We keep getting asked for a take-out robot for 50-ton injection presses. The customers run three-plate moulds, so the moulding and the sprue with its runner end up in two separate gaps. Both have to come out in the same opening, from above. The moulding gets laid flat beside the press and the runner is dropped on the way. Setters change moulds often and want to enter every position on the pendant. Plan on 300 a year, middle of the market: solid, not fancy.

It stands on the fixed platen, on four M12 holes 240 mm apart across the press and 56 mm apart in depth. The nozzle's axis is 250 mm below the platen's top, and the robot has to reach both the moulding and the sprue there. I need 1,000 mm of travel sideways at 1.5 m/s. Along the clamp axis it's 400 mm at 1 m/s, for the moulding and for the sprue. Up and down should run at 3 m/s. It carries 3 kg on the moulding side, including the customer's suction tool, and 0.5 kg on the sprue side. The moulding has to be turned through 90 degrees. Many halls have low cranes, so nothing may stand more than 1,900 mm above the platen, and the whole thing should weigh under 250 kg.

The shop has 200 V three-phase and air at 0.5 MPa. The control cabinet and pendant are a separate job, so end your wiring at plugs. If someone hits the stop or the power goes, nothing may drop onto the mould and the tool must stay at its angle. The press also needs signals that tell it when it's safe to close.

**Design reasoning**

**What the robot has to carry and survive**

Directions: x runs sideways along the beam, y along the clamp axis, z up from the platen. I estimate 27 kg for carriage and kick frame, 14 and 10 kg for the two slides, 9 and 6 kg for the two arms. With chains and 3.5 kg of load, about 70 kg travels sideways. Three cases set the sizes:

- Carriage at the far end, with the moulding side fully forward: the beam bends and twists.
- Arm down in the mould while it moves along the clamp axis: the lift guides take a long lever.
- Overrun at full speed. There is no room for a full braking distance behind the strokes, so the end stops must take it.

**Getting two things out of two gaps**

1. *Two arms, one behind the other.* A single arm would have to enter the two gaps in turn and hold the mould open longer. Each arm has its own slide, and both slides share two rails and one rack. The slides are forks that open toward each other, so the arms can close up to 146 mm.

2. *Servo motors with rack and pinion on all five linear axes.* Air cylinders stop only at fixed points, and the setters want free positions. Belts would need one run per slide, while two pinions can share one rack.

3. *Straight arms, not telescopic ones.* A telescopic arm saves height but adds a second guide and a belt to each arm. The straight runner arm reaches 1,722 mm at its upper buffer, which fits under 1,900.

**A beam that hangs out to one side**

4. *A closed steel tube, 160 x 60 x 5 mm, on a tapered double web.* The carriage stands up to 809 mm beyond the foot plate. For the tube alone, sag is 687 N · 809³ / (3 · 210,000 · 1.32 million) = 0.44 mm; the web, 156 mm deep at its root, reduces that. The product side, 26 kg at 0.70 m, twists the beam with 179 N·m; the runner side and the kick frame bring that to about 300. The closed tube then gives way by about 0.6 mm at the arm. An open channel of the same wall would be more than 200 times softer in twist.

5. *A cast-iron pedestal, 282 x 160 x 470 mm.* At 300 a year a pattern pays, and the casting replaces a second weldment. The beam is too long and thin to cast, so it is cut and welded. Its rail bed is milled after welding, so that weld distortion does not reach the rails.

6. *Kick frame of two extruded aluminium beams, 40 x 55 mm.* The arms hang between them. With 255 N at 605 mm beyond the carriage, the pair sags about 0.3 mm. One beam beside the arms would also twist.

**Drives: what each axis needs and has**

Force at a 30 mm pinion radius is motor torque x ratio x efficiency / 0.03 m. Peak is three times rated.

| Axis | Motor, ratio | Rated / peak | Need |
|---|---|---|---|
| Sideways | 400 W, 10:1 | 402 / 1,206 N | 70 kg · 5 m/s² = 350 N |
| Product kick | 200 W, 10:1 | 192 / 576 N | 26 kg · 5 = 130 N |
| Runner kick | 200 W, 10:1 | 202 / 608 N | 17 kg · 5 = 85 N |
| Product lift | 750 W, 5:1 | 362 / 1,087 N | 12 kg · (25 + 9.8) = 418 N, briefly |
| Runner lift | 400 W, 5:1 | 201 / 603 N | 6.5 kg · 34.8 = 226 N, briefly |

Rotor inertia comes on top. At full speed the lift and traverse motors turn at 4,775 rpm, and they may run at 6,000.

7. *Two idlers in the product lift.* Its motor must lie above the kick beams, but the rack should be driven as low as possible. The idlers move the mesh 132 mm down, and the arm gets by with 860 mm instead of about 990.

8. *Lift guides low between the kick beams.* The rail travels with the arm and the blocks stand still. The product arm's two blocks are only 63 mm apart. A 5 m/s² kick with the arm down gives about 38 N·m, or 0.6 kN sideways on each block, so each has a 6 mm dowel beside its two screws.

9. *End stops sized for overrun.* Sideways: ½ · 70 · 1.5² = 79 J, about 82 with the motor's rotor, into an 87 J buffer. Product kick: 13 J, about 14 with the rotor, into 21 J. Runner lift: 29 J, about 32 with the rotor, into 46 J. The product lift comes to 54 J plus its rotor, about 73 J by estimate, so a 100 J hydraulic absorber catches it on the way down, and an 87 J buffer on the way up. The near traverse buffer sits on the stop plate's ear, 58 mm above the tube. I take its peak force as twice the mean, 2 · 82 J / 14 mm = 11.7 kN, which bends the plate with 680 N·m. Counting only the ear's 40 mm of width, the 12 mm plate would see about 710 MPa, three times its yield: **missed**. At 25 mm it would see about 163 MPa, against a yield of 225.

**Turning the moulding, holding the sprue**

10. *An air cylinder turns the wrist.* Only 0 and 90 degrees are needed, and a sixth servo would add weight at the arm's end. The cylinder pulls 572 N on a 24 mm lever at both ends of the swing, which is 13.7 N·m. Lifting 3 kg at 100 mm from the pivot with 25 m/s² takes 3 · 34.8 · 0.1 = 10.4 N·m. Two small shock absorbers end the swing.

11. *A 20 mm cylinder shuts two serrated steel jaws* through slanted slots. I expect 40 N at the tips, still to be tested.

**Cables, air and what happens at a stop**

12. Five motor cables, five encoder cables, a signal trunk, an earth wire and the air line run through one wide chain to a junction box on the carriage. A chain goes on to each slide, and another to the product arm. Inside the wide chain and the kick chains, dividers keep motor power apart from signals. The two plugs to the cabinet have different inserts and coding, so they cannot be swapped.

13. Both lift motors have spring-applied brakes. The wrist's valve closes both ports without power. A dump valve releases the line pressure, and the ejector's check valve keeps the vacuum for a while.

14. A switch on each slide reports "arm up". A third, on the carriage, reads a long cam that it passes only outside the mould.

**How the pieces are made**

- Pedestal: sand-cast, with pockets that draw without cores, then milled.
- Beam: sawn tube and laser-cut plate, welded, then machined.
- Kick beams and arms: aluminium extrusions with milled seats.
- Carriage, slides, uprights, wrist frame: aluminium plate, milled, with no tooling.
- Racks: bar bought quenched and tempered, so no later heat bows them.
- Pinions and idlers: hobbed, teeth induction-hardened.
- Boxes, trays, brackets: laser-cut and bent steel.
- Covers: vacuum-formed ABS; an injection mould would not pay at this volume.
- Bought: motors, reducers, guides, buffers, cylinders, valves, chains, connectors, switches.

**Order of assembly and service**

1. Bolt the pedestal down, then dowel and bolt the beam onto it.
2. Fit traverse rails, blocks and rack, then the carriage and its drive.
3. Add kick beams, their rails and rack, the slide blocks and the end ties.
4. Set the slides on and mesh their drives by the slotted plates.
5. Build each arm with its upright and drive on the bench, and lower it in.
6. Fit gripper, wrist and the shock absorber's holder, then the chains, the junction box and the cables.
7. Close covers and lids last. The junction box opens from above for service.

For transport, an M8 screw locks the carriage, and two M12 eye bolts fit the rail bed.

**Check against the brief**

- Platen holes 240 x 56: met.
- Sideways 1,000 mm: met, 1,021 between buffers. Clamp axis 400 mm each: met, 419, provided the other arm makes room, since the two stay at least 146 mm apart.
- Nozzle axis at 250 mm: met. The tool's centre reaches 256, the jaw tips 264.
- Speeds: met by motor speed, 4,775 rpm and on the kicks 3,183, of 6,000; acceleration and sway to be tested.
- 3 kg and 0.5 kg: met by drive force; sprue grip to be tested.
- 90-degree turn: met, with 48 of the cylinder's 50 mm.
- Moulding laid beside the press, runner dropped on the way: dogs mark places 798 and 488 mm out from the pedestal's middle; the buyer has yet to confirm that these clear his presses.
- Positions entered on the pendant: met on the five linear axes; the wrist stops only at 0 and 90 degrees.
- Height 1,900 mm: met, 1,722.
- Mass 250 kg: about 200 by estimate, to be weighed.
- 200 V, 0.5 MPa, wiring ends at plugs: met.
- Stop: the brakes hold the arms if they are rated for 12 · 9.81 · 0.03 / 5 = 0.7 N·m on the product lift and 0.4 on the runner lift, which their data sheets must show. The wrist holds its angle until its trapped air leaks: **missed** after that. Its cylinder needs a spring-applied rod lock that air releases; room for it has to be found. The sprue jaws lose their force when the air is dumped, so a held sprue can fall: **missed**. A spring in their cylinder must keep them shut; its force has to be worked out for 0.5 kg on an arm that is braking hard. The moulding stays up only while its vacuum lasts: to be tested, but **missed** once that is gone. The suction tool covers the tool plate, so each such tool needs its own air-opened, spring-closed gripper for the moulding's edge, within the 3 kg, and the robot a valve and hose to feed it.
- Signals to the press: provided, but by one switch per condition, so a switch fault is not caught here. The press could close on an arm, so I set the cabinet's builder a condition: it frees the press only while switches and encoders both show the two arms up, or both show the carriage outside the mould.
- Middle price at 300 a year: not costed; the parts list must be priced first.

Weak spots still open: the 63 mm block spacing limits how hard the product side can kick with its arm down; what the blocks bear, in an overrun too, must be worked out and set in the controller. The traverse buffers have only about 6 % in hand, and a motor still pushing adds 1,206 N · 14 mm = 17 J: **missed**. They must be a size larger, the plate's sum must follow, and the other end stops need the same sum. If both slides run into each other at full speed, the buffer between them takes ½ · 10.3 · 2² = 21 J (10.3 kg is the joint effect of 26 and 17 kg), which is its whole rating before the rotors are counted. They make it about 23 J: **missed**. It must be the 28 mm buffer, for 46 J, on a spacer 7 mm shorter. The near stop plate would bend in a full overrun: it must be 25 mm thick, and the end cap's screws must suit. Power cables bend at 7.5 times their diameter in the wide chain and at 6 times in the kick chains, so their life needs a test, and the kick chains need cables rated for that bend or a larger radius. The racks run open and greased above the mould, and need drip guards or a dry lubricant.

The model still lacks the thicker stop plate, the larger buffers, the rod lock, the jaw spring and the edge gripper with its valve and hose, and the robot must not be released without them. All but the plate and the traverse buffers, which stand still, and the gripper, which counts within the 3 kg, add moving weight, so the drive, brake and buffer sums must be redone with them.

design.py (build123d, millimetres) builds the pieces and their assembly, and ends with product, the parts list, where each made piece names the folder of its shop programs. Its other words: bodies: what moves as one, the first standing still; joins: how the copies of a body hold; joints: a tree, each at 0 in the pose drawn; stops: copies that meet at the end of a range; loops: pins that close a linkage; couples: gears, screws, belts and cables; cables: drawn only; order: each copy with the way it comes from, and how far; show: about six seconds of the product at work; stands: false if it is held, hung or bolted down; mounted: what a wall, door or bench holds; hosted: borne by the machine named in part_of; edge: stands at a table's edge; part_of: the larger machine; yearly: how many are made in a year; spec: the ratings, loads, sizes and flows of such a product; drives: what moves each axis; tools: tool points with their payload; tolerances: datums, sizes and fits that matter, by piece. Part 1 of 5:

FILE: design.py
"""Five-axis servo take-out robot for a 50-ton injection press: traverse, two kicks, two lifts, air wrist, sprue gripper."""

import math

from build123d import *


X, Y, Z = Vector(1, 0, 0), Vector(0, 1, 0), Vector(0, 0, 1)
UP, DOWN = (Align.CENTER, Align.CENTER, Align.MIN), (Align.CENTER, Align.CENTER, Align.MAX)

# ---- Screw threads, ISO metric: pitch, clearance hole, counterbore, cap head, key
PITCH = {3: 0.5, 4: 0.7, 5: 0.8, 6: 1, 8: 1.25, 10: 1.5, 12: 1.75}
FINE = {8: 1, 10: 1, 20: 1.5}
CLEAR = {3: 3.4, 4: 4.5, 5: 5.5, 6: 6.6, 8: 9, 10: 11, 12: 13.5}
SINK = {4: 8, 5: 9.5}
HEAD = {3: 5.5, 4: 7, 5: 8.5, 6: 10, 8: 13, 10: 16, 12: 18, 20: 30}
KEY = {3: 2.5, 4: 3, 5: 4, 6: 5, 8: 6, 10: 8, 12: 10}
LEAD_IN, PIN_FIT = 0.5, 0.02
LOCK_WASHERS = {4: (4.3, 7, 0.5), 5: (5.3, 9, 0.6)}  # ribbed on both faces: bore, outside and thickness
CLINCH_HOLE, UNION_HOLE = 5.4, 10.5  # for self-clinching nuts M4 and bulkhead unions M10 x 1

# ---- Strokes from the pose as drawn, buffer to buffer; the controller uses 1000, 400, 400, 690 and 700 of them, and so takes
#      the tool's centre 256 and the jaws 264 under the platen's top, to the nozzle's axis of a 50-ton press
RANGES = {"traverse": (-937, 84), "product kick": (-42, 377), "runner kick": (-259, 160), "product lift": (-700, 10), "runner lift": (-705, 15)}
WRIST_SWING, JAW_STROKE = 90, 10

# ---- Profile buffers by diameter, each for an overrun at full speed and load: 14 J on a kick, 32 on the runner lift, 82 on the traverse
BUFFERS = {22: dict(length=19, stroke=10, joules=21), 28: dict(length=26, stroke=12, joules=46), 34: dict(length=30, stroke=14, joules=87)}

# ---- Racks and pinions, module 2, 20 degrees
MODULE, PINION_TEETH, PRESSURE_ANGLE, BACKLASH = 2, 30, 20, 0.1
TOOTH_PITCH, PINION_R = math.pi * MODULE, MODULE * PINION_TEETH / 2
PINION_FACE, PINION_HUB, PINION_HUB_D = 20, 16, 32
SHAFT_D, SHAFT_L, SHAFT_SHOULDER, KEY_W, KEY_TOP = 16, 43, 14, 5, 10  # reducer shaft with a DIN 6885 key, 5 x 5, and a DIN 332 thread M5
KEYWAY_W, KEYWAY_FLANK = 5.06, 0.035  # the hub's broached keyway, a sliding fit on the h9 key, and the tolerance of each flank
PINION_END, PINION_RECESS, END_WASHER = SHAFT_SHOULDER + PINION_HUB + PINION_FACE, (23, 6), (22, 2)
RACKS = {"traverse": dict(side=20, teeth=171, screw=5, back=7.5, step=100), "kick": dict(side=15, teeth=134, screw=4, back=5, step=110), "lift": dict(side=15, teeth=121, screw=4, back=5, step=100)}

# ---- Servo drives: 60 and 80 mm servo flanges on size 60 planetary reducers
REDUCER_SQUARE, REDUCER_PILOT, REDUCER_PCD = 62, 50, 70
FLANGES = {60: dict(pilot=50, pcd=70, shaft=14, reach=30, screw=4, thick=7, reducer=66), 80: dict(pilot=70, pcd=90, shaft=19, reach=35, screw=5, thick=9, reducer=95)}
MOTORS = {"200 W": dict(square=60, length=70, torque=0.64, grams=800), "400 W": dict(square=60, length=86, torque=1.27, grams=1100), "400 W brake": dict(square=60, length=126, torque=1.27, grams=1700), "750 W brake": dict(square=80, length=157, torque=2.39, grams=2900)}
ENCODER_L, PLUG, HUB_D, HUB_SCREW = 22, (12, 12, 18), 42, (13.5, 5, 12)
DRIVE_PLATE_L, DRIVE_PLATE_T, DRIVE_EAR, DRIVE_EAR_SIDE, MESH_PLAY, PINION_HOLE = 100, 12, 41, 20, 2, 68
ANGLE_AXIS, ANGLE_REACH, ANGLE_NECK = 38, 88, (29, 56)  # the product kick's motor lies level, clear of the lift chain's loop

# ---- Two idlers take the product lift's drive down between the kick beams; x points at the rack and y down
IDLER_TEETH, IDLER_SET_BACK, PINION_SET_BACK = 34, 6, 2
IDLER_R = MODULE * IDLER_TEETH / 2
UPPER_IDLER = PINION_SET_BACK - IDLER_SET_BACK, math.sqrt((PINION_R + IDLER_R) ** 2 - (IDLER_SET_BACK - PINION_SET_BACK) ** 2)
LOWER_IDLER = PINION_SET_BACK, UPPER_IDLER[1] + math.sqrt((2 * IDLER_R) ** 2 - IDLER_SET_BACK ** 2)
GEAR_PLATE_W, GEAR_PLATE_END, GEAR_PLATE_EARS = 72, 155, [(x, -DRIVE_EAR) for x in (-20, 20)] + [(x, 98) for x in (-28, 26)]
IDLER_BEARING, IDLER_SEAL, IDLER_RIB_D = (15, 32, 9), (27, 0.3), 28  # 6002-2RS
AXLE_PLAY = 0.01  # g6: the outer rings turn and are pressed; the inner rings stand, slide on, and are clamped by the end screw
AXLE_D, AXLE_SHOULDER, AXLE_SPIGOT, AXLE_PCD = 40, (20, 2), (16, 6), 29

# ---- Profile guides, ISO 12090 sizes 15 and 20
GUIDES = {15: dict(rail=15, high=15, seat=9.7, sink=7.5, hole=4.5, screw=4, block=(61.4, 34, 28), gap=4.3, holes=(26, 26), deep=5),
          20: dict(rail=20, high=17.5, seat=9, sink=9.5, hole=6, screw=5, block=(77.5, 44, 30), gap=4.6, holes=(36, 32), deep=6)}
GUIDES["20 short"] = GUIDES[20] | dict(block=(57, 44, 30), holes=(0, 32))
BLOCK_DOWEL, BLOCK_DOWEL_IN = (6, 20), 6  # one in each short block's dowel hole takes the side load, m6 in the upright's H7
RAIL_PITCH, RAIL_END, SHOULDER_H, SEAT_STOCK = 60, 20, 3, 0.5  # rails and racks lie on milled seats, against a shoulder
RAIL_HOLE_ZONE = 0.2  # the position tolerance of the rails' tapped holes

# ---- Pedestal
PED_W, PED_D, PED_H, PED_BACK, PED_DRAFT, PED_CORNER, PED_FILLET = 282, 160, 470, 14, 1, 8, 4
FLANGE_T, LEG_IN, LEG_OUT, LEG_TOP = 26, 67, 86, 186
RECESS_W, RECESS_Z = 236, (207, 441)
PORT_D, PORT_Z = 116, 94
LAND_R, FLANGE_LAND, FLANGE_LAND_DEEP, CEILING_LAND, CEILING_LAND_DEEP = 10, 24, 88, 443, 50
PLATEN_BOLTS = [(side * 120, y) for side in (-1, 1) for y in (-62, -6)]
SPARE_HOLES = [(side * 48, y) for side in (-1, 1) for y in (-60, -24)] + [(0, -20)]
FOOT_FRONT_BOLTS = [(x, -45) for x in (-75, 0, 75)]
FOOT_REAR_BOLTS = [(x, 65) for x in (-60, 0, 60)]
ACCESS_D = 12  # for a driver, down through the beam
FOOT_DOWELS = [(side * 115, 15) for side in (-1, 1)]

# ---- Traverse beam; its datum is the underside of the tube, over the pedestal
BEAM_Z, BEAM_X, BEAM_W, BEAM_H, BEAM_WALL, BEAM_R = 650, (-1150, 195), 160, 60, 5, 8
FOOT_L, FOOT_T = 280, 24
WEB_T, WEB_Y, WEB_TIP, WEB_HEEL, WEB_FOOT, WEB_INSET = 6, (-72, 38), -735, 184, 133, 8
WEB_H = BEAM_Z - PED_H - FOOT_T
WEB_GAP = WEB_Y[1] - WEB_Y[0] - WEB_T
KEEL_L, HEEL_L, RIB_X, WEB_DRAIN = 540, 140, (-40, 40), (75, 12)
BED_T, BED_X, BED_Y, BED_RIB_X, BED_WINDOW_Y = 10, (-1104, 192), (-78, 75), (-1060, 140), (-10, 44)
BED_WINDOWS, BED_TOP = [(-1080, -800), (-780, -500), (-460, -255), (-235, -30), (6, 140)], BEAM_H + BED_T
BED_RELIEF_X, BED_RELIEF_Y = (-1000, 120), -71  # keeps the bed's steel out of the dog switch's field
LIFTING_EYES, TRANSPORT_LOCK = [(-480, 17), (160, 17)], (-12, 17)  # M12 for two eye bolts, M8 for a screw through the carriage
TRAVERSE_RAIL_X, TRAVERSE_RAIL_L, TRAVERSE_RAIL_Y = -1070, 1260, 60
TRAVERSE_RACK_X, TRAVERSE_PITCH_Y = -1125, -18
BED_RIB_Y = GUIDES[20]["rail"] / 2 - TRAVERSE_RAIL_Y, TRAVERSE_PITCH_Y + MODULE - RACKS["traverse"]["side"]
END_T, END_H, STOP_PLATE_T, STOP_EAR = 8, 105, 12, (40, 134)
CAP_R, CAP_DEEP, CAP_DRAFT, CAP_EDGE, CAP_RIB_Y, CAP_SCREW_Z = 52.5, 57, 4, 7, (-5, 30), 82
STOP_SIZE, STOP_X, STOP_Y, STOP_SCREWS, STOP_DOWEL, STOP_BUFFER_Z = (30, 35, 61), -1088, -60, [(6, -10), (6, 10)], (0, 0), 48
SPACER_L = 35  # under the buffer between the slides, it keeps the arms 146 apart
DOG_X, DOG_SIZE, DOG_Z = (-949, -810, -500, 72), (12, 32, 5), 48  # far limit, release, runner drop, near limit
DOG_TOP = DOG_Z + DOG_SIZE[1] - 8
OUTSIDE_CAM_X, OUTSIDE_CAM_W = (-920, -390), 18  # the tray's flange rises here and is folded over, and tells the press that the arms are outside the mould
TRAY_X, TRAY_Y, TRAY_Z, TRAY_T, TRAY_FLANGE, TRAY_LIP = (-1140, -200), 256, 4, 3, 48, 22
TRAY_SCREWS = [(x, 28) for x in range(-1110, -200, 220)]

# ---- Carriage; its datum is its underside
CARRIAGE_Z = BEAM_Z + BED_TOP + GUIDES[20]["block"][2]
CARRIAGE_X, CARRIAGE_W, CARRIAGE_H, CARRIAGE_DECK, CARRIAGE_GRIP = (-106, 81), 190, 45, 12, 15
TRAVERSE_BLOCKS = [(x, side * TRAVERSE_RAIL_Y) for side in (-1, 1) for x in (-76, 52)]
TRAVERSE_DRIVE, DRIVE_SEAT = (-162, TRAVERSE_PITCH_Y + PINION_R), 10
CARRIAGE_SENSORS, CARRIAGE_CHANNEL = {"dog": (-12, -83), "outside": (7, 87)}, (-46, 22)
CHAIN_LUG_X, CHAIN_LUG_Y, CHAIN_LUG_T, CHAIN_LUG_SCREWS = (-44, -4), (40, 230), 12, [(-24, 52), (-24, 82)]

# ---- Kick frame; its datum is the underside of the kick beams
KICK_Z = CARRIAGE_Z + CARRIAGE_H
KICK_X, KICK_Y = (-80, 61), (-858, 95)
KICK_W, KICK_H, KICK_WEB, KICK_FLANGE, KICK_PORT = 40, 55, 5, 8, (13.5, 21.5)
LEDGE_W, LEDGE_Z = 10, (41, 56)
KICK_BOLT_Y, KICK_DOWEL_Y = (-60, 0, 60), (-84, 84)
KICK_RAIL_Y, KICK_RAIL_L, KICK_RACK_Y = -857, 934, -810
KICK_PITCH_X = KICK_X[1] - KICK_W / 2 - RACKS["kick"]["side"] + MODULE
KICK_DRIVE_X = KICK_PITCH_X - PINION_R
KICK_DOG_Y = (-700, -163)
TIE_T, TIE_X, NOSE_TIE_H, TAIL_TIE_H = 10, (-100, 80), 74, 105
TIE_BUFFER, LUG_SIZE, LUG_SCREWS = (-45, 66), (25, 30, 30), 7
SHELF_X, SHELF_Y, SHELF_Z, SHELF_T, SHELF_FLANGE, SHELF_LIP, SHELF_NOTCH = -270, (-850, 55), 11, 2, 28, 12, (-197, -175)
SADDLE_Y, SADDLE_SCREW_Z = (-115, -40, 85), 20
SHELF_SCREWS = [(y, 30) for y in range(-830, -199, 210)]

# ---- Covers, vacuum-formed from 4 and 5 mm sheet, which thins to the wall given; the side cover's rows are (y, top)
COVER_WALL, COVER_X, COVER_Z, COVER_SET_BACK, NOSE_R = 3.1, KICK_X[1] + KICK_W / 2, -7, 4, 42
NOSE_Y, NOSE_X = KICK_Y[0] - TIE_T, -70
COVER_TOP, COVER_DEEP = 177, 50
COVER_ROWS = [(NOSE_Y, COVER_Z + 2 * NOSE_R), (-845, 103), (-815, 128), (-765, 152), (-700, 168), (-630, 175), (-560, COVER_TOP)]
COVER_END_R, COVER_SEAM_Y, SEAM, TAIL_END_Y, TAIL_EDGE = 38, 149, 1, 490, 30
RIB_T, GLUE_GAP, RIM_GAP = 10, 0.1, 0.4  # glued ribs with inserts hold the covers, whose trimmed rims stand clear
SIDE_RIB_Y, TAIL_RIB_Y, NOSE_RIB_X, RIB_SCREW_Z = (-505, -130, 72), (245, 400), (-30, 10), (30, 100)

# ---- Slides; the datum is the top of the slide plate on the arm's axis
PRODUCT_Y, RUNNER_Y = -658, -295
SLIDE_T = 12
SLIDE_Z = KICK_Z + KICK_H + GUIDES[15]["block"][2] + SLIDE_T
PRONG_X, SLIDE_CORNER = 27, 8
SLIDES = {"product": dict(x=(-125, 79), y=(-147, 68), gap=(-53, 68), blocks=(-115, 37), drive=-85, chain=-75, sensor=-42, lug=-124, guide="20 short", rail=1, lift=72, foot=-162, stack=(-147, -84), post=(-4, 22), hub=(-113, -15)),
          "runner": dict(x=(-113, 79), y=(-24, 212), gap=(-24, 95), blocks=(45, 170), drive=138, chain=106, sensor=132, lug=196, guide=15, rail=6, lift=36, foot=-159, stack=(-125, -18), post=(20, 54), hub=(-20, 192))}
KICK_SENSOR_X = KICK_X[0] - KICK_W / 2 - 5
UPRIGHT_T, UPRIGHT_FRONT, UPRIGHT_NECK, UPRIGHT_SHOULDER, UPRIGHT_FORK, UPRIGHT_FOOT = 15, -24, 10, 35, 33, (45, 46, 18)
UPRIGHT_LEGS = {"product": [(64, -162), (98, -60)], "runner": [(25, -159), (25, -14), (89, -14)]}  # the rear edge, from its foot up
UPRIGHT_SCREWS, UPRIGHT_DOWELS = [(x, y) for x in (-89, -66) for y in (-13, 11)], [(-78, -18), (-78, 16)]
DAMPER_Y, DAMPER_EAR, DAMPER_SIZE = -35, (-121, -106), (46, 22, 22)  # body, rod and cap
SHOCK_AT, SHOCK_D, SHOCK_L, SHOCK_STROKE = (22, 46), 20, 73, 15  # it catches the product arm's head: 73 J
HOLDER_X, HOLDER_Y, HOLDER_Z, HOLDER_STEP, HOLDER_BUFFER = 36, (32, 60), (-160, -100), (-1, -124), (-14, 48)
HOLDER_SCREWS, HOLDER_DOWEL = [(y, z) for y in (39, 53) for z in (-150, -110)], (46, -130)
POST_X, POST_T = 38, 12
POSTS = {"product": dict(outline=[(-12, 0), (30, 0), (30, 50), (-12, 50)], sensor=(0, 34)),
         "runner": dict(outline=[(-20, 0), (66, 0), (66, 225), (27, 225), (27, 29), (-20, 29)], sensor=(-5, 14), buffer=(6, 29))}
GUARD_T, GUARD_X, GUARD_Y, GUARD_Z, GUARD_SCREWS = 2, -19, (32, 95), (5, 74, 104), [(40, 95), (56, 95)]  # keeps the loose lead out of the runner's pinion
CHAIN_ARM_X, CHAIN_ARM_W, CHAIN_ARM_T, CHAIN_ARM_SCREWS, CHAIN_ARM_NOTCH = (-257, -58), 30, 12, (-92, -68), (-205, -119)
CHAIN_LANE_X = -230
BRACKET_T, BRACKET_X, BRACKET_H, BRACKET_EAR, BRACKET_SCREWS = 4, (-32, 28), 150, (18, 165), (-20, 10)
MAST_T, MAST_Y, MAST_X, MAST_NECK, MAST_SHOULDER, MAST_H, MAST_FOOT, MAST_TAB = 4, 174, (9, 77), 32, 205, 315, 34, 62
MAST_SCREWS, MAST_FITTING = [(20, 197), (61, 197)], (25, 220)
RUNNER_VALVE, EJECTOR = (56, 75), (-86, -132)
HUB_SCREWS, FITTING, SENSOR_L, SENSOR_GAP = 22, (17, 18), (40, 60), 2

# ---- Arms; the datum is the lower end on the arm's axis
ARM_Z, ARM_W, ARM_SEAT, ARM_LIP, RACK_SEAT_Y, RACK_SEAT_X = 690, 40, -10, 3, 15, 5
ARMS = {"product": dict(length=860, front=-25, rib=(20, 25), void=(0, 16, -21, 11), wall=4, ends=[(-5, -17), (-5, 8), (12.5, 18)], flag=250),
        "runner": dict(length=960, front=-15, rib=(14, 24), void=(-1, 10, -12, 12), wall=3, ends=[(-5.5, -9), (-5.5, 9), (15, -10), (15, 10)], flag=225)}
ARM_RAIL_Z, ARM_BAY, PILOT_H, PILOT_PLAY, GROOVE, GROOVE_PLAY = 10, 5, 2, 0.15, 1, 0.1  # rail and rack run up to the head
RACK_PITCH_Y = RACK_SEAT_Y + RACKS["lift"]["side"] - MODULE
LIFT_PINION_Y = {"product": RACK_PITCH_Y + IDLER_R + PINION_SET_BACK, "runner": RACK_PITCH_Y + PINION_R}
FLAG_SIZE, FLAG_SCREWS = (22, 125, 1.5), 45
FRONT_SCREWS, SIDE_SCREWS = [(-7.5, z) for z in (345, 460)], [(10, z) for z in (885, 915)]
ARM_PLUG_Z, ARM_INLET_Z, ARM_OUTLET_Z, ARM_HOLE = 23, 479, 52, 15
HEAD_T, HEAD_LUG_X, HEAD_LUG_Y, HEAD_LUG_H, HEAD_SCREW_Y = 12, (13, 25), 53, 15, -8
HEAD_RELIEF_X, HEAD_RELIEF_W = 17, 20  # the steel head passes the arm-up switch out of its range
RUNNER_HEAD_X, RUNNER_HEAD_T, RUNNER_HEAD_H, RUNNER_HEAD_Y, RUNNER_HEAD_R, RUNNER_HEAD_NOTCH = (-76, 48), 8, 57, (-15, 24), 12, (-22, 8)
HEAD_FITTINGS = [(-3.5, 29), (-3.5, 47)]
BUSH_FINGER = 4, 0.6, 2.5  # width, barb and lead-in of the fingers that hold the head's snap bush

# ---- Wrist
WRIST_PLATE_W, WRIST_PLATE_Y, WRIST_PLATE_T = 108, (-40, 66), 14
WRIST_W, CHEEK_T, WRIST_FRONT, WRIST_BACK = 110, 12, 14, 50
WRIST_IN = WRIST_W / 2 - CHEEK_T
BRIDGE_Z, APRON_Z, APRON_T = (-38, -WRIST_PLATE_T), (-226, -168), 8
BRIDGE_SCREWS, BRIDGE_SIDE_Y, APRON_SCREW_Z = [(side * 30, 32) for side in (-1, 1)], (22, 42), (-216, -178)
CHEEK_DOWEL, CHEEK_DOWEL_IN, REBATE_PLAY = (3, 12), 7, 0.2  # a dowel in each end of bridge and apron sets one cheek to the other
BRIDGE_DOWEL, APRON_DOWEL = (sum(BRIDGE_SIDE_Y) / 2, sum(BRIDGE_Z) / 2), (WRIST_FRONT + APRON_T / 2, sum(APRON_Z) / 2)
PIVOT_Y, PIVOT_Z, PIVOT_D, PIVOT_BODY_D, PIVOT_EAR = 66, -256, 12, 16, 20
BEARING_D, BEARING_W, BEARING_GRIP, JOURNAL_L = 24, 6, 0.01, 8  # 6901-2RS
BEARING_SEAT, PIVOT_SHOULDER = BEARING_D - 0.02, WRIST_IN - 0.1  # N7; the shoulders stand back, so that the cheeks do not preload the bearings
CRANK, CRANK_PIN_D = 24, 10  # a crank of 34 at 45 degrees, which leaves the piston 1 short of each end of its 50
TRUNNION_Z, TRUNNION_D, TANG_W, TANG_PLAY = -50, 12, 14, 0.15
GRIP_RING_D, GRIP_RING_T, GRIP_RING_SLIT = 20, 1.5, 2  # these rings need no groove
CYLINDER_SIZE, TANG_L, ROD_END_L, ROD_THREAD = (72, 30, 95), 16, 43, 22
ROD_SHOULDER = PIVOT_Z + CRANK - TRUNNION_Z + ROD_END_L + 7  # room for a lock nut, and 2 mm to set the tool plate upright
FLIP_W, FLIP_FACE, FLIP_SLOT = 44, 50, 15.5
STOP_ARM, STOP_PIN, WRIST_SHOCK_X, WRIST_SHOCK_L = 22, (8, 36), -33, 50  # two pins meet two adjustable shock absorbers, at 0 and 90 degrees
WRIST_STOP_X, WRIST_STOP_L, WRIST_STOP_Z, WRIST_STOP_SCREWS = -24, 60, (22, 38), 9
TOOL_SIZE, TOOL_SCREWS, TOOL_HOLES, TOOL_PORT = (84, 48, 10), (23, 26), [(-33, 14), (-33, -14), (33, -14), (0, 0)], (32, 14)
WRIST_VALVE, THROTTLES, THROTTLE_L = (46, 49), [(20, -28), (20, -98)], 16

# ---- Sprue gripper
GRIP_Y, GRIP_PLATE_X, GRIP_PLATE_Y, GRIP_PLATE_T = 17, (-55, 31), (-17, 40), 10
GRIP_BLOCK, GRIP_WALL, GRIP_FLOOR = (60, 46, 57), (10, 4), 8
GRIP_BLOCK_SCREWS, GRIP_BLOCK_SINK = [(x, GRIP_Y + y) for x in (-25, 25) for y in (-15, 15)], 17  # from below
GRIP_SQUARE, GRIP_CYLINDER_H, GRIP_BOLTS, HOUSING_H = 36, 41, [(-12.75, -12.75), (12.75, 12.75)], 116
GRIP_BLOCK_Z = -GRIP_PLATE_T - GRIP_BLOCK[2]
HOUSING_Z = GRIP_BLOCK_Z - GRIP_CYLINDER_H - HOUSING_H
JAW_X, JAW_Z, JAW_T, JAW_TAIL, JAW_FINGER, JAW_TIP, JAW_SWING, JAW_PIN, CAM_PIN = 11, 12, 6, 34, 47, 2.5, 10, 5, 4
JAW_TEETH, JAW_TOOTH = 5, (3, 1)  # pitch and depth
YOKE_SIZE, WINDOW_Z, WINDOW_W, JAW_PLAY = (32, 16, 33), (24, 82), 17, 0.03

# ---- Hardened dowels, with their grams: the jaws' cam pins and the wrist's stop pins
HARD_DOWELS = {(CAM_PIN, YOKE_SIZE[1]): 1.6, STOP_PIN: 14}

# ---- Boxes
BOX_T, BEND_R = 2, 2
ANGLE_LEG, ANGLE_T, GASKET = 15, 3, (8, 3)  # welded angles close the corners, and foam seals the lids
CONNECTOR_BOX = dict(x=(0, 150), y=(PED_D / 2, 380), z=(362, 558))
SOCKET_X, SOCKET_Z, SOCKET_Y, SOCKET_HOLES, SOCKET_WINDOW = {"signal": 52, "motor": 118}, 480, 250, (32, 103), (35, 86)  # Han 16B bulkhead housings, 57 over their levers
BOX_SCREW_Z = 400, 455  # a driver reaches them through two plugged holes and the sockets' windows
CONNECTOR_BOX_SCREWS = [(x, z) for x in SOCKET_X.values() for z in BOX_SCREW_Z]
SOCKET_H, HOOD_H, CODING_PIN, SWITCH_LEAD, VALVE_LEAD = 29, 60, (12, 34), (262, 395), (300, 445)
REGULATOR, REGULATOR_OUT, DUMP_VALVE, PRESSURE_SWITCH, EARTH_STUD = (345, 385), 32, (20, 55), (245, 455), (120, 385)
JUNCTION_BOX = dict(x=(-85, COVER_X), y=(KICK_Y[1] + TIE_T, 440), z=(17, 130))
JUNCTION_BOX_SCREWS = [(x, z) for x in (-45, 25) for z in (42, 99)]
SIDE_WINDOW, SIDE_WINDOW_AT, FLOOR_WINDOW, FLOOR_WINDOW_X, WINDOW_R, JUNCTION_EARTH = (134, 59), (194, 58.5), (24, 116), 22, 5, (-20, 272)
BOARD_SIZE, BOARD_AT, BOARD_HOLE_D, STANDOFF_D, STANDOFF_H = (100, 130, 1.6), (-27, 352), 3.2, 4.2, 8
BOARD_HOLES = [(x, y) for x in (-45, 45) for y in (-60, 60)] + [(-45, -15), (-45, 15), (45, 0)]
BOARD_PLUGS = {"trunk": (15, -52), "product": (-30, -30), "runner": (-30, 0), "home": (-30, 30)}
MANIFOLD_AT, MANIFOLD_H, LEAD_HOLE = (48, 330), 21, (-12, 40)
LID_LIP, LID_SCREWS = 22, 35

# ---- Cables and hoses, and the lanes that they take in the chains; dividers keep motor power from the rest
POWER_D, SIGNAL_D, TRUNK_D, EARTH_D, MAIN_AIR_D, BRANCH_D, HOSE_D, LEAD_D, DIVIDER = 8, 6, 7, 4, 8, 6, 4, 3, 2
MAIN_LINES = {"air": MAIN_AIR_D, "divider 1": DIVIDER, **dict.fromkeys(["product lift", "product kick", "runner lift", "runner kick", "traverse"], POWER_D), "earth": EARTH_D, "divider 2": DIVIDER,
              **{axis + " encoder": SIGNAL_D for axis in ("product lift", "product kick", "runner lift", "runner kick", "traverse")}, "trunk": TRUNK_D}
KICK_LINES = {"lift": POWER_D, "divider 1": DIVIDER, "lift encoder": SIGNAL_D, "air": BRANCH_D, "signal": SIGNAL_D, "kick encoder": SIGNAL_D, "divider 2": DIVIDER, "kick": POWER_D}
LIFT_LINES = dict.fromkeys(["signal", "air", "vacuum"], HOSE_D)
COLUMN_LINES, COLUMN_X, COLUMN_Z, COLUMN_GAP = {k: KICK_LINES[k] for k in ("signal", "air", "lift encoder", "kick encoder", "kick", "lift")}, {"product": -116, "runner": -125}, 54, 0.5

# ---- Cable chains: pitch, height, width and bend radius
NARROW = dict(name="Chain", pitch=30, high=20, wide=50, radius=48, holes=[(20, 0), (36, 0)], lines=LIFT_LINES, gap=3)
MIDDLE = NARROW | dict(name="Kick chain", wide=60, lines=KICK_LINES, gap=0.75)
WIDE = dict(name="Wide chain", pitch=40, high=30, wide=120, radius=60, holes=[(38, -30), (38, 30)], lines=MAIN_LINES, gap=1.1)
CHAIN_WALL, CHAIN_FOOT, CHAIN_PIN, CHAIN_BEND = 5, 3, 6, 40
TRAVERSE_CHAIN_Y, TRAVERSE_CHAIN_X, LIFT_CHAIN_X, LIFT_CHAIN_Z = 185, (-499, -62), -5, (56, 535)
KICK_CHAIN_Y = {"product": -602, "runner": -200}


# ================================================================ features

def on(normal, points):
    """Places on a face, their z out of the face."""
    return [Location(Plane(origin=point, z_dir=normal)) for point in points]


def flat(points, z):
    return [(x, y, z) for x, y in points]


def grid(width, height, x=0, y=0):
    return [(x + i * width / 2, y + j * height / 2) for i in (-1, 1) for j in (-1, 1)]


def block(x, y, z, mode=Mode.ADD):
    """A box between two values on each axis."""
    with Locations((sum(x) / 2, sum(y) / 2, sum(z) / 2)):
        Box(abs(x[1] - x[0]), abs(y[1] - y[0]), abs(z[1] - z[0]), mode=mode)


def span(x, y, radius=0, mode=Mode.ADD):
    """A rectangle between two values on each axis of the sketch."""
    with Locations((sum(x) / 2, sum(y) / 2)):
        size = abs(x[1] - x[0]), abs(y[1] - y[0])
        RectangleRounded(*size, radius, mode=mode) if radius else Rectangle(*size, mode=mode)


def both(half):
    return -half, half


def tight(d):
    """The reamed hole that an m6 dowel is pressed into."""
    return round(d - PIN_FIT, 2)


def slip(d):
    """The reamed hole that goes over an m6 dowel."""
    return round(d + PIN_FIT, 2)


def drill(places, d, depth):
    with Locations(*places):
        Cylinder(d / 2, depth, align=DOWN, mode=Mode.SUBTRACT)


def tap(places, size, depth):
    """A blind thread, with its core hole three pitches deeper. A through thread is drilled at its major diameter."""
    drill(places, size, depth)
    drill(places, round(size - PITCH[size], 1), depth + 3 * PITCH[size])


def insert_hole(places):
    """For a heat-set insert M4 x 8, with room for the screw's tip and the drill's point."""
    drill(places, 5, 12)
    with Locations(*[place * Pos(0, 0, -12) for place in places]):
        Cone(0, 2.5, 1.5, align=DOWN, mode=Mode.SUBTRACT)


def counterbore(places, size, sink, depth):
    drill(places, SINK[size], sink)
    drill(places, CLEAR[size], depth)


def lead_in(places, d):
    with Locations(*places):
        Cone(d / 2 - LEAD_IN, d / 2 + LEAD_IN, 2 * LEAD_IN, align=DOWN, mode=Mode.SUBTRACT)


def corners(sketch, points):
    return [v for v in sketch.vertices() if any(math.dist((v.X, v.Y), p) < 0.01 for p in points)]


def folded(points, thickness, radius):
    """The section of a bent strip along its centre line."""
    with BuildSketch(mode=Mode.PRIVATE) as section:
        with BuildLine():
            FilletPolyline(*points, radius=radius + thickness / 2)
        trace(line_width=thickness)
    return section.sketch


def lanes(lines, gap):
    """Where lines that lie side by side have their middles."""
    widths = [d + gap for d in lines.values()]
    return {name: sum(widths[:k]) + (widths[k] - sum(widths)) / 2 for k, name in enumerate(lines)}


def guide_holes(size):
    return sorted(set(grid(*GUIDES[size]["holes"])))


def rail_holes(length):
    count = (length - 2 * RAIL_END) // RAIL_PITCH
    return [(length - count * RAIL_PITCH) // 2 + i * RAIL_PITCH for i in range(count + 1)]


def rack_holes(kind):
    length, step = RACKS[kind]["teeth"] * TOOTH_PITCH, RACKS[kind]["step"]
    count = int((length - 40) // step)
    return [round((length - count * step) / 2) + i * step for i in range(count + 1)]


def bolt_circle(pcd):
    return grid(pcd / math.sqrt(2), pcd / math.sqrt(2))


def drive_ears(across):
    return grid(2 * DRIVE_EAR_SIDE, 2 * DRIVE_EAR) if across else grid(2 * DRIVE_EAR, 2 * DRIVE_EAR_SIDE)


# Hole patterns that two pieces share
TRAVERSE_RAIL_SCREWS = [(TRAVERSE_RAIL_X + s, side * TRAVERSE_RAIL_Y) for side in (-1, 1) for s in rail_holes(TRAVERSE_RAIL_L)]
TRAVERSE_RACK_SCREWS = [(TRAVERSE_RACK_X + s, TRAVERSE_PITCH_Y + MODULE - RACKS["traverse"]["side"] + RACKS["traverse"]["back"]) for s in rack_holes("traverse")]
STOP_BLOCK_SCREWS, STOP_BLOCK_DOWEL = [(STOP_X + x, STOP_Y + y) for x, y in STOP_SCREWS], (STOP_X + STOP_DOWEL[0], STOP_Y + STOP_DOWEL[1])
TRAVERSE_BLOCK_SCREWS = [p for x, y in TRAVERSE_BLOCKS for p in grid(*GUIDES[20]["holes"], x, y)]
KICK_LEDGE_X = KICK_W / 2 + RACKS["kick"]["back"]
TIE_SCREWS = [p for x in KICK_X for p in grid(2 * KICK_PORT[0], 2 * KICK_PORT[1], x, KICK_H / 2)]
TRAY_CHAIN_SCREWS = [(TRAVERSE_CHAIN_X[0] + a, TRAVERSE_CHAIN_Y + b) for a, b in WIDE["holes"]]
CARRIAGE_CHAIN_SCREWS = [(TRAVERSE_CHAIN_X[1] + a, TRAVERSE_CHAIN_Y + b) for a, b in WIDE["holes"]]
SHELF_CHAIN_SCREWS = [(CHAIN_LANE_X, KICK_CHAIN_Y[arm] + way * a) for arm, way in (("product", 1), ("runner", -1)) for a, _ in NARROW["holes"]]
CHAIN_END_MIDDLE = sum(a for a, _ in NARROW["holes"]) / 2
BOARD_SCREWS = [(BOARD_AT[0] + x, BOARD_AT[1] + y) for x, y in BOARD_HOLES]
MANIFOLD_SCREWS = [(MANIFOLD_AT[0], MANIFOLD_AT[1] + y) for y in both(32)]
REGULATOR_SCREWS = [(REGULATOR[0] + y, REGULATOR[1]) for y in both(24)]
SWITCH_SCREWS = [(PRESSURE_SWITCH[0] + y, PRESSURE_SWITCH[1]) for y in both(32)]
EJECTOR_SCREWS = [(EJECTOR[0] + x, EJECTOR[1]) for x in (-20, 6)]
RUNNER_VALVE_SCREWS = [(RUNNER_VALVE[0] + x, RUNNER_VALVE[1] + 28) for x in both(13)]
WRIST_VALVE_SCREWS = [(WRIST_VALVE[0], WRIST_VALVE[1] + y) for y in both(12)]


def kick_block_screws(arm):
    return [p for x in KICK_X for y in SLIDES[arm]["blocks"] for p in grid(*GUIDES[15]["holes"], x, y)]


def lift_block_screws(arm):
    return [(SLIDES[arm]["rail"] + across, z + along) for z in SLIDES[arm]["stack"] for along, across in guide_holes(SLIDES[arm]["guide"])]


def lift_ears(arm):
    return GEAR_PLATE_EARS if arm == "product" else drive_ears(True)


def lug_screws(arm):
    return [(TIE_BUFFER[0], SLIDES[arm]["lug"] + y) for y in both(LUG_SCREWS)]


def arm_rail_length(arm):
    return ARMS[arm]["length"] - ARM_RAIL_Z


def arm_rack_z(arm):
    return ARMS[arm]["length"] - math.ceil(RACKS["lift"]["teeth"] * TOOTH_PITCH)


def upright_face(arm):
    return ARM_SEAT - GUIDES[SLIDES[arm]["guide"]]["block"][2]


def hub_screws(arm):
    x, y = SLIDES[arm]["hub"]
    return [(x, y + d) for d in both(HUB_SCREWS / 2)]


# ================================================================ pedestal and traverse beam

def pedestal_casting(stock=0):
    """The casting before machining, parted at its back face; stock is left on the top and the bottom."""
    rise = PED_D * math.tan(math.radians(PED_DRAFT))
    with BuildPart() as casting:
        with BuildSketch(Plane.XZ.offset(-PED_D / 2)):
            span(both(PED_W / 2), (-stock - rise, PED_H + stock + rise))
        extrude(amount=PED_D, taper=PED_DRAFT)
        for x, z in ((both(RECESS_W / 2), RECESS_Z), (both(LEG_IN), (FLANGE_T, LEG_TOP)), ((LEG_OUT, PED_W), (FLANGE_T, LEG_TOP)), ((-PED_W, -LEG_OUT), (FLANGE_T, LEG_TOP))):
            with BuildSketch(Plane.XZ.offset(PED_D / 2)):
                span(x, z, PED_CORNER)
            extrude(amount=PED_BACK - PED_D, taper=PED_DRAFT, mode=Mode.SUBTRACT)
        floors = [e for e in casting.edges() if abs(e.center().Y - PED_D / 2 + PED_BACK) < 0.01 and abs(e.center().X) < RECESS_W / 2 + 2]
        fillet(floors, PED_FILLET)
        with Locations(*on(-Y, [(0, PED_D / 2 - PED_BACK, PORT_Z)])):
            Cone(PORT_D / 2, PORT_D / 2 + 0.5, PED_BACK, align=DOWN, mode=Mode.SUBTRACT)
    return casting.part


def make_pedestal():
    with BuildPart() as pedestal:
        add(pedestal_casting())
        block(both(PED_W), both(PED_D), (0, PED_H), Mode.INTERSECT)
        with BuildSketch(Plane.XZ.offset(PED_D / 2)):  # milled lands under the bolt heads
            for side in (-1, 1):
                span((side * (LEG_OUT + LAND_R), side * PED_W), (FLANGE_LAND, FLANGE_LAND + 3 * LAND_R), LAND_R)
        extrude(amount=-FLANGE_LAND_DEEP, mode=Mode.SUBTRACT)
        with BuildSketch(Plane.XZ.offset(PED_D / 2)):
            span(both(RECESS_W / 2 - LAND_R), (CEILING_LAND - 3 * LAND_R, CEILING_LAND), LAND_R)
        extrude(amount=-CEILING_LAND_DEEP, mode=Mode.SUBTRACT)
        drill(on(-Z, flat(PLATEN_BOLTS, 0)), CLEAR[12], 30)
        drill(on(-Z, flat(SPARE_HOLES, 0)), CLEAR[10], 30)
        drill(on(Z, flat(FOOT_FRONT_BOLTS, PED_H)), CLEAR[12], 30)
        tap(on(Z, flat(FOOT_REAR_BOLTS, PED_H)), 10, 18)
        drill(on(Z, flat(FOOT_DOWELS, PED_H)), tight(8), 16)
        tap(on(Y, [(x, PED_D / 2, z) for x, z in CONNECTOR_BOX_SCREWS]), 5, 9)
    return pedestal.part


def make_foot_plate():
    with BuildPart() as plate:
        with BuildSketch():
            RectangleRounded(FOOT_L, PED_D, 3)
        extrude(amount=FOOT_T)
        drill(on(-Z, flat(FOOT_FRONT_BOLTS, 0)), 12, FOOT_T)
        drill(on(-Z, flat(FOOT_REAR_BOLTS, 0)), CLEAR[10], FOOT_T)
        drill(on(-Z, flat(FOOT_DOWELS, 0)), slip(8), FOOT_T)
    return plate.part


def make_beam_tube():
    with BuildPart() as tube:
        with BuildSketch(Plane.YZ.offset(BEAM_X[0])):
            with Locations((0, BEAM_H / 2)):
                RectangleRounded(BEAM_W, BEAM_H, BEAM_R)
                RectangleRounded(BEAM_W - 2 * BEAM_WALL, BEAM_H - 2 * BEAM_WALL, BEAM_R - BEAM_WALL, mode=Mode.SUBTRACT)
        extrude(amount=BEAM_X[1] - BEAM_X[0])
        drill(on(-Y, [(x, -BEAM_W / 2, DOG_Z) for x in DOG_X]), 4, BEAM_WALL)
        drill(on(Y, [(x, BEAM_W / 2, z) for x, z in TRAY_SCREWS]), 5, BEAM_WALL)
        for holes, d in ((TRAVERSE_RAIL_SCREWS + TRAVERSE_RACK_SCREWS, 4.2), (STOP_BLOCK_SCREWS + [TRANSPORT_LOCK], 6.8), ([STOP_BLOCK_DOWEL], 10.2)):
            drill(on(Z, flat(holes, BEAM_H)), d, BEAM_WALL + 1)  # the bed's core holes go on through the wall
        drill(on(Z, flat(LIFTING_EYES, BEAM_H)), CLEAR[12], BEAM_WALL)  # the shanks of DIN 580 eye bolts pass, so that their collars seat
        drill(on(Z, flat(FOOT_REAR_BOLTS, BEAM_H)), ACCESS_D, BEAM_H)
        drill(on(-Z, [(BEAM_X[0] + 60, 0, 0)]), 6.5, BEAM_WALL)  # vent for welding
    return tube.part


def make_web():
    with BuildPart() as web:
        with BuildSketch():
            Polygon((WEB_TIP, 0), (WEB_TIP, -4), (-WEB_FOOT, -WEB_H), (WEB_FOOT, -WEB_H), (WEB_HEEL, 0), align=None)
            with Locations((WEB_DRAIN[0], WEB_DRAIN[1] - WEB_H)):
                Circle(4, mode=Mode.SUBTRACT)
        extrude(amount=WEB_T)
    return web.part


def strip(length):
    with BuildPart() as plate:
        Box(length, WEB_GAP, WEB_T, align=UP)
    return plate.part


def make_keel():
    return strip(KEEL_L)


def make_heel():
    return strip(HEEL_L)


def make_beam_rib():
    with BuildPart() as rib:
        with BuildSketch() as outline:
            Rectangle(WEB_H, WEB_GAP)
            chamfer(outline.vertices(), 10)
            Circle(30, mode=Mode.SUBTRACT)
        extrude(amount=WEB_T)
    return rib.part


def make_rail_bed():
    """One ladder carries both rails; the front rail and the rack lie against its rib."""
    with BuildPart() as bed:
        with BuildSketch():
            span(BED_X, BED_Y)
            for window in BED_WINDOWS:
                span(window, BED_WINDOW_Y, 10, Mode.SUBTRACT)
            span(BED_RELIEF_X, (-BEAM_W, BED_RELIEF_Y), 5, Mode.SUBTRACT)
        extrude(amount=BED_T)
        block(BED_RIB_X, BED_RIB_Y, (BED_T, BED_T + SHOULDER_H))
        for holes, d in ((TRAVERSE_RAIL_SCREWS + TRAVERSE_RACK_SCREWS, 5), (STOP_BLOCK_SCREWS + [TRANSPORT_LOCK], 8), ([STOP_BLOCK_DOWEL], tight(10)), (LIFTING_EYES, 12), (FOOT_REAR_BOLTS, ACCESS_D + 0.5)):
            drill(on(Z, flat(holes, BED_T)), d, BED_T)
    return bed.part


def make_end_plate():
    with BuildPart() as plate:
        with BuildSketch():
            span(both(BEAM_W / 2), (0, END_H), 3)
            with Locations(*[(y, CAP_SCREW_Z) for y in CAP_RIB_Y]):
                Circle(CLEAR[4] / 2, mode=Mode.SUBTRACT)
        extrude(amount=END_T)
    return plate.part


def make_stop_plate():
    """Closes the beam's near end; its ear carries the buffer."""
    with BuildPart() as plate:
        with BuildSketch():
            span(both(BEAM_W / 2), (0, END_H), 3)
            span([STOP_Y + y for y in both(STOP_EAR[0] / 2)], (END_H / 2, STOP_EAR[1]), 8)
        extrude(amount=STOP_PLATE_T)
        drill(on(-Z, [(y, CAP_SCREW_Z, 0) for y in CAP_RIB_Y]), CLEAR[4], STOP_PLATE_T)
        drill(on(-Z, [(STOP_Y, BED_TOP + STOP_BUFFER_Z, 0)]), 6, STOP_PLATE_T)
    return plate.part


def cap_profile(inset):
    """The round end of the beam seen from the front, closed by its rim on x = 0."""
    with BuildSketch(mode=Mode.PRIVATE) as profile:
        with BuildLine():
            ThreePointArc((CAP_DEEP - CAP_R + 4, inset - CAP_R + 0.5), (CAP_DEEP - inset, 0), (CAP_DEEP - CAP_R + 4, CAP_R - 0.5 - inset))
            Polyline((CAP_DEEP - CAP_R + 4, CAP_R - 0.5 - inset), (0, CAP_R - inset), (0, inset - CAP_R), (CAP_DEEP - CAP_R + 4, inset - CAP_R + 0.5))
        make_face()
    return profile.sketch


def cap_body(inset):
    half, lean = BEAM_W / 2 - inset, math.tan(math.radians(CAP_DRAFT))
    with BuildPart() as body:
        extrude(Plane.XZ * cap_profile(inset), amount=half, both=True)
        with BuildSketch():
            Polygon((0, -half), (CAP_DEEP + 1, lean * (CAP_DEEP + 1) - half), (CAP_DEEP + 1, half - lean * (CAP_DEEP + 1)), (0, half), align=None)
        extrude(amount=CAP_R + 1, both=True, mode=Mode.INTERSECT)
        fillet([e for e in body.edges() if e.center().X > 0.1 and abs(e.center().Y) > half / 2], CAP_EDGE - inset)
    return body.part


def make_end_cap():
    with BuildPart() as cap:
        add(cap_body(0))
        add(cap_body(COVER_WALL), mode=Mode.SUBTRACT)
        split(bisect_by=Plane.YZ.offset(RIM_GAP))
    return cap.part


def make_cap_rib():
    with BuildPart() as rib:
        extrude(Plane.XZ * cap_profile(COVER_WALL + GLUE_GAP), amount=RIB_T / 2, both=True)
        insert_hole(on(-X, [(0, 0, CAP_SCREW_Z - END_H / 2)]))
    return rib.part


def make_stop_block():
    with BuildPart() as stop:
        Box(*STOP_SIZE, align=UP)
        drill(on(Z, flat(STOP_SCREWS, STOP_SIZE[2])), CLEAR[8], STOP_SIZE[2])
        drill(on(-Z, flat([STOP_DOWEL], 0)), slip(10), 18)
        tap(on(X, [(STOP_SIZE[0] / 2, 0, STOP_BUFFER_Z)]), 6, 12)
    return stop.part


def make_dog():
    with BuildPart() as dog:
        with BuildSketch():
            span(both(DOG_SIZE[0] / 2), (DOG_TOP - DOG_Z - DOG_SIZE[1], DOG_TOP - DOG_Z), 1)
            Circle(CLEAR[4] / 2, mode=Mode.SUBTRACT)
        extrude(amount=DOG_SIZE[2])
    return dog.part


def make_chain_tray():
    near, floor = BEAM_W / 2 + TRAY_T / 2, TRAY_Z - TRAY_T / 2
    with BuildPart() as tray:
        section = folded([(near, TRAY_Z + TRAY_FLANGE), (near, floor), (TRAY_Y, floor), (TRAY_Y, TRAY_Z + TRAY_LIP)], TRAY_T, BEND_R)
        extrude(Plane.YZ.offset(TRAY_X[0]) * section, amount=TRAY_X[1] - TRAY_X[0], dir=X)
        cam = folded([(near, TRAY_Z + TRAY_FLANGE), (near, DOG_TOP - TRAY_T / 2), (BEAM_W / 2 + OUTSIDE_CAM_W, DOG_TOP - TRAY_T / 2)], TRAY_T, BEND_R)
        extrude(Plane.YZ.offset(OUTSIDE_CAM_X[0]) * cam, amount=OUTSIDE_CAM_X[1] - OUTSIDE_CAM_X[0], dir=X)
        drill(on(-Y, [(x, BEAM_W / 2, z) for x, z in TRAY_SCREWS]), CLEAR[5], TRAY_T)
        drill(on(Z, flat(TRAY_CHAIN_SCREWS, TRAY_Z)), CLINCH_HOLE, TRAY_T)
    return tray.part


# ================================================================ racks, pinions and drive plates

def rack(kind):
    """Along x from its end, the teeth up from the pitch line, screwed through its side."""
    side, teeth, size = (RACKS[kind][k] for k in ("side", "teeth", "screw"))
    slope, gap = math.tan(math.radians(PRESSURE_ANGLE)), TOOTH_PITCH / 4 + BACKLASH / 2
    flank = [(-gap - slope * MODULE, MODULE), (-gap + slope * 1.25 * MODULE, -1.25 * MODULE)]
    flank += [(-x, z) for x, z in reversed(flank)]
    with BuildPart() as bar:
        with BuildSketch(Plane.XZ):
            top = [((k + 0.5) * TOOTH_PITCH + x, z) for k in range(teeth) for x, z in flank]
            Polygon((0, MODULE), (0, MODULE - side), (teeth * TOOTH_PITCH, MODULE - side), (teeth * TOOTH_PITCH, MODULE), *reversed(top), align=None)
        extrude(amount=side / 2, both=True)
        drill(on(Y, [(s, side / 2, MODULE - side + RACKS[kind]["back"]) for s in rack_holes(kind)]), CLEAR[size], side)
    return bar.part


def make_traverse_rack():
    return rack("traverse")


def make_kick_rack():
    return rack("kick")


def make_lift_rack():
    return rack("lift")


def gear_outline(teeth):
    """A tooth points along x."""
    pressure, radius = math.radians(PRESSURE_ANGLE), MODULE * teeth / 2
    base, root, tip = radius * math.cos(pressure), radius - 1.25 * MODULE, radius + MODULE

    def flank(r, side):
        a = math.acos(min(base / r, 1))
        half = (TOOTH_PITCH / 2 - BACKLASH) / (2 * radius) + math.tan(pressure) - pressure - math.tan(a) + a
        return r * math.cos(half), side * r * math.sin(half)

    with BuildSketch(mode=Mode.PRIVATE) as tooth:
        with BuildLine():
            for side in (-1, 1):
                Line(flank(root - 0.5, side), flank(base, side))
                ThreePointArc(flank(base, side), flank(radius, side), flank(tip, side))
            ThreePointArc(flank(tip, -1), (tip, 0), flank(tip, 1))
            Line(flank(root - 0.5, -1), flank(root - 0.5, 1))
        make_face()
    with BuildSketch(mode=Mode.PRIVATE) as outline:
        Circle(root)
        with PolarLocations(0, teeth):
            add(tooth.sketch)
    return outline.sketch


def make_pinion():
    """The hub's end lies on z = 0; a tooth and the keyway point along x. A washer in its recess draws it onto the shaft's shoulder,
    and medium-strength retaining compound fills the key's play."""
    length = PINION_HUB + PINION_FACE
    with BuildPart() as pinion:
        extrude(Plane.XY.offset(PINION_HUB) * gear_outline(PINION_TEETH), amount=PINION_FACE, dir=Z)
        Cylinder(PINION_HUB_D / 2, PINION_HUB, align=UP)
        drill(on(-Z, [(0, 0, 0)]), SHAFT_D, length)
        drill(on(Z, [(0, 0, length)]), *PINION_RECESS)
        lead_in(on(-Z, [(0, 0, 0)]), SHAFT_D)
        block((0, KEY_TOP + 0.3), both(KEYWAY_W / 2), (0, length), Mode.SUBTRACT)
        drill(on(X, [(PINION_HUB_D / 2, 0, PINION_HUB / 2)]), 5, PINION_HUB_D / 2 - SHAFT_D / 2)
    return pinion.part


def make_idler():
    """A rib between its two bearings locates it both ways."""
    _, outside, wide = IDLER_BEARING
    with BuildPart() as idler:
        extrude(gear_outline(IDLER_TEETH), amount=PINION_FACE, dir=Z)
        seats = on(-Z, [(0, 0, 0)]) + on(Z, [(0, 0, PINION_FACE)])
        drill(seats, tight(outside), wide)
        drill(seats[:1], IDLER_RIB_D, PINION_FACE)
        lead_in(seats, tight(outside))
    return idler.part


def idler_axle_steps():
    """Diameter and end of each step, from the gear plate's face."""
    seat = PINION_END - PINION_FACE - DRIVE_PLATE_T
    return [(AXLE_D, seat - AXLE_SHOULDER[1]), (AXLE_SHOULDER[0], seat), (IDLER_BEARING[0] - AXLE_PLAY, seat + PINION_FACE - 0.5)]


def make_idler_axle():
    steps = idler_axle_steps()
    with BuildPart() as axle:
        for d, end in steps:
            Cylinder(d / 2, end, align=UP)
        Cylinder(AXLE_SPIGOT[0] / 2 - 0.01, AXLE_SPIGOT[1], align=DOWN)
        ends = axle.edges().group_by(Axis.Z)
        chamfer(ends[0] + ends[-1], LEAD_IN)
        drill(on(-Z, flat(bolt_circle(AXLE_PCD), 0)), 5, steps[0][1])
        tap(on(Z, [(0, 0, steps[-1][1])]), 5, 12)
    return axle.part


def make_gear_plate():
    """Holds the reducer and both idlers at their centres; its slots set the lower idler's mesh with the rack."""
    idlers = UPPER_IDLER, LOWER_IDLER
    with BuildPart() as plate:
        with BuildSketch():
            span(both(GEAR_PLATE_W / 2), (-DRIVE_PLATE_L / 2, GEAR_PLATE_END), 5)
            Circle(REDUCER_PILOT / 2, mode=Mode.SUBTRACT)
            with Locations(*GEAR_PLATE_EARS):
                SlotCenterToCenter(MESH_PLAY, CLEAR[5], mode=Mode.SUBTRACT)
        extrude(amount=DRIVE_PLATE_T)
        drill(on(Z, flat(idlers, DRIVE_PLATE_T)), AXLE_SPIGOT[0], DRIVE_PLATE_T)
        lead_in(on(-Z, [(0, 0, 0)]), REDUCER_PILOT)
        lead_in(on(Z, flat(idlers, DRIVE_PLATE_T)), AXLE_SPIGOT[0])
        counterbore(on(Z, flat(bolt_circle(REDUCER_PCD), DRIVE_PLATE_T)), 5, 5.5, DRIVE_PLATE_T)
        counterbore(on(-Z, [(x + a, y + b, 0) for x, y in idlers for a, b in bolt_circle(AXLE_PCD)]), 5, 5.5, DRIVE_PLATE_T)
    return plate.part

def drive_plate(across):
    """The reducer sits on z = 0; the slots run along x, toward the rack, and set the mesh."""
    with BuildPart() as plate:
        with BuildSketch():
            RectangleRounded(*((REDUCER_SQUARE, DRIVE_PLATE_L) if across else (DRIVE_PLATE_L, REDUCER_SQUARE)), 5)
            Circle(REDUCER_PILOT / 2, mode=Mode.SUBTRACT)
            with Locations(*drive_ears(across)):
                SlotCenterToCenter(MESH_PLAY, CLEAR[5], mode=Mode.SUBTRACT)
        extrude(amount=DRIVE_PLATE_T)
        lead_in(on(-Z, [(0, 0, 0)]), REDUCER_PILOT)
        counterbore(on(Z, flat(bolt_circle(REDUCER_PCD), DRIVE_PLATE_T)), 5, 5.5, DRIVE_PLATE_T)
    return plate.part


def make_drive_plate():
    return drive_plate(False)


def make_lift_drive_plate():
    return drive_plate(True)


# ================================================================ carriage and kick frame

def make_carriage():
    (left, right), half, (x, y), fillet_r = CARRIAGE_X, CARRIAGE_W / 2, TRAVERSE_DRIVE, 11
    hollows = [(left, y + 56), (left, y - DRIVE_PLATE_L / 2)]
    with BuildPart() as carriage:
        with BuildSketch() as plan:
            Polygon((right, -half), (right, half), (left, half), hollows[0], (x - 35, y + 56), (x - 35, hollows[1][1]), hollows[1], (left, -half), align=None)
            fillet(corners(plan, hollows), fillet_r)
            with Locations((x - 20, y)):  # the pinion drops through here
                SlotCenterToCenter(40, PINION_HOLE, mode=Mode.SUBTRACT)
        extrude(amount=CARRIAGE_H)
        block((x - 60, left), both(half), (DRIVE_SEAT, CARRIAGE_H), Mode.SUBTRACT)
        with BuildSketch(Plane.XY.offset(CARRIAGE_DECK)):
            span(CARRIAGE_CHANNEL, (-2 * half, 26 - half), fillet_r)
            span(CARRIAGE_CHANNEL, (40 - half, 2 * half), fillet_r)
        extrude(amount=CARRIAGE_H, mode=Mode.SUBTRACT)
        counterbore(on(Z, flat(TRAVERSE_BLOCK_SCREWS, CARRIAGE_H)), 5, CARRIAGE_H - CARRIAGE_GRIP, CARRIAGE_H)
        tap(on(Z, [(a, b, CARRIAGE_H) for a in KICK_X for b in KICK_BOLT_Y]), 8, 20)
        drill(on(Z, [(a, b, CARRIAGE_H) for a in KICK_X for b in KICK_DOWEL_Y]), tight(6), 12)
        drill(on(Z, [(x + b, y + a, DRIVE_SEAT) for a, b in drive_ears(False)]), 5, DRIVE_SEAT)
        drill(on(Z, flat(CHAIN_LUG_SCREWS, CARRIAGE_DECK)), 5, CARRIAGE_DECK)
        drill(on(Z, flat(CARRIAGE_SENSORS.values(), CARRIAGE_DECK)), 8, CARRIAGE_DECK)  # M8 x 1
        drill(on(Z, flat([TRANSPORT_LOCK], CARRIAGE_DECK)), CLEAR[8], CARRIAGE_DECK)
    return carriage.part


def make_chain_lug():
    with BuildPart() as bar:
        block(CHAIN_LUG_X, CHAIN_LUG_Y, (0, CHAIN_LUG_T))
        drill(on(Z, flat(CHAIN_LUG_SCREWS, CHAIN_LUG_T)), CLEAR[5], CHAIN_LUG_T)
        drill(on(Z, flat(CARRIAGE_CHAIN_SCREWS, CHAIN_LUG_T)), 4, CHAIN_LUG_T)
    return bar.part


def kick_section():
    """The extrusion of both kick beams before it is milled, its ledge toward -x."""
    with BuildSketch(mode=Mode.PRIVATE) as section:
        span(both(KICK_W / 2), (-SEAT_STOCK, KICK_H + SHOULDER_H))
        span((-KICK_W / 2 - LEDGE_W, 0), (LEDGE_Z[0], KICK_H + SHOULDER_H))
        with BuildSketch(mode=Mode.SUBTRACT) as void:
            span(both(KICK_W / 2 - KICK_WEB), (KICK_FLANGE, KICK_H - KICK_FLANGE))
            chamfer(void.vertices(), 6)
    return section.sketch


def kick_beam(right):
    """The right beam carries the rack and the side cover; the left one the chain shelf and the sensor dogs.
    The right rail and the rack lie against one rib; the left rail is set from the right one."""
    wide, top, ledge_top = both(KICK_W), KICK_H + SHOULDER_H, LEDGE_Z[1] if right else KICK_H
    with BuildPart() as beam:
        extrude(Plane.XZ.offset(-KICK_Y[0]) * kick_section(), amount=KICK_Y[1] - KICK_Y[0], dir=Y)
        block(wide, KICK_Y, (-SEAT_STOCK, 0), Mode.SUBTRACT)
        block((-GUIDES[15]["rail"] / 2, KICK_W) if right else wide, KICK_Y, (KICK_H, top), Mode.SUBTRACT)
        block((-KICK_W, -KICK_W / 2), KICK_Y, (ledge_top, top), Mode.SUBTRACT)
        drill(on(Z, [(0, KICK_RAIL_Y + s, KICK_H) for s in rail_holes(KICK_RAIL_L)]), 4, KICK_FLANGE)
        drill(on(Z, [(0, y, KICK_H) for y in KICK_BOLT_Y]), 14, KICK_FLANGE)
        drill(on(-Z, [(0, y, 0) for y in KICK_BOLT_Y]), CLEAR[8], KICK_FLANGE)
        drill(on(-Z, [(0, y, 0) for y in KICK_DOWEL_Y]), slip(6), KICK_FLANGE)
        for way, y in zip((-Y, Y), KICK_Y):
            tap(on(way, [(x, y, z) for x, z in grid(2 * KICK_PORT[0], 2 * KICK_PORT[1], 0, KICK_H / 2)]), 5, 14)
        ledge = [KICK_RACK_Y + s for s in rack_holes("kick")] if right else KICK_DOG_Y
        drill(on(Z, [(-KICK_LEDGE_X, y, ledge_top) for y in ledge]), 4, ledge_top - LEDGE_Z[0])
        drill(on(-X, [(-KICK_W / 2, y, RIB_SCREW_Z[0]) for y in SIDE_RIB_Y]), CLEAR[4] if right else 10, KICK_W)
        if not right:
            drill(on(-X, [(-KICK_W / 2, y, z) for y, z in SHELF_SCREWS] + [(-KICK_W / 2, y, SADDLE_SCREW_Z) for y in SADDLE_Y]), 4, KICK_WEB)
    return beam.part


def make_right_kick_beam():
    return kick_beam(True)


def make_left_kick_beam():
    return kick_beam(False)
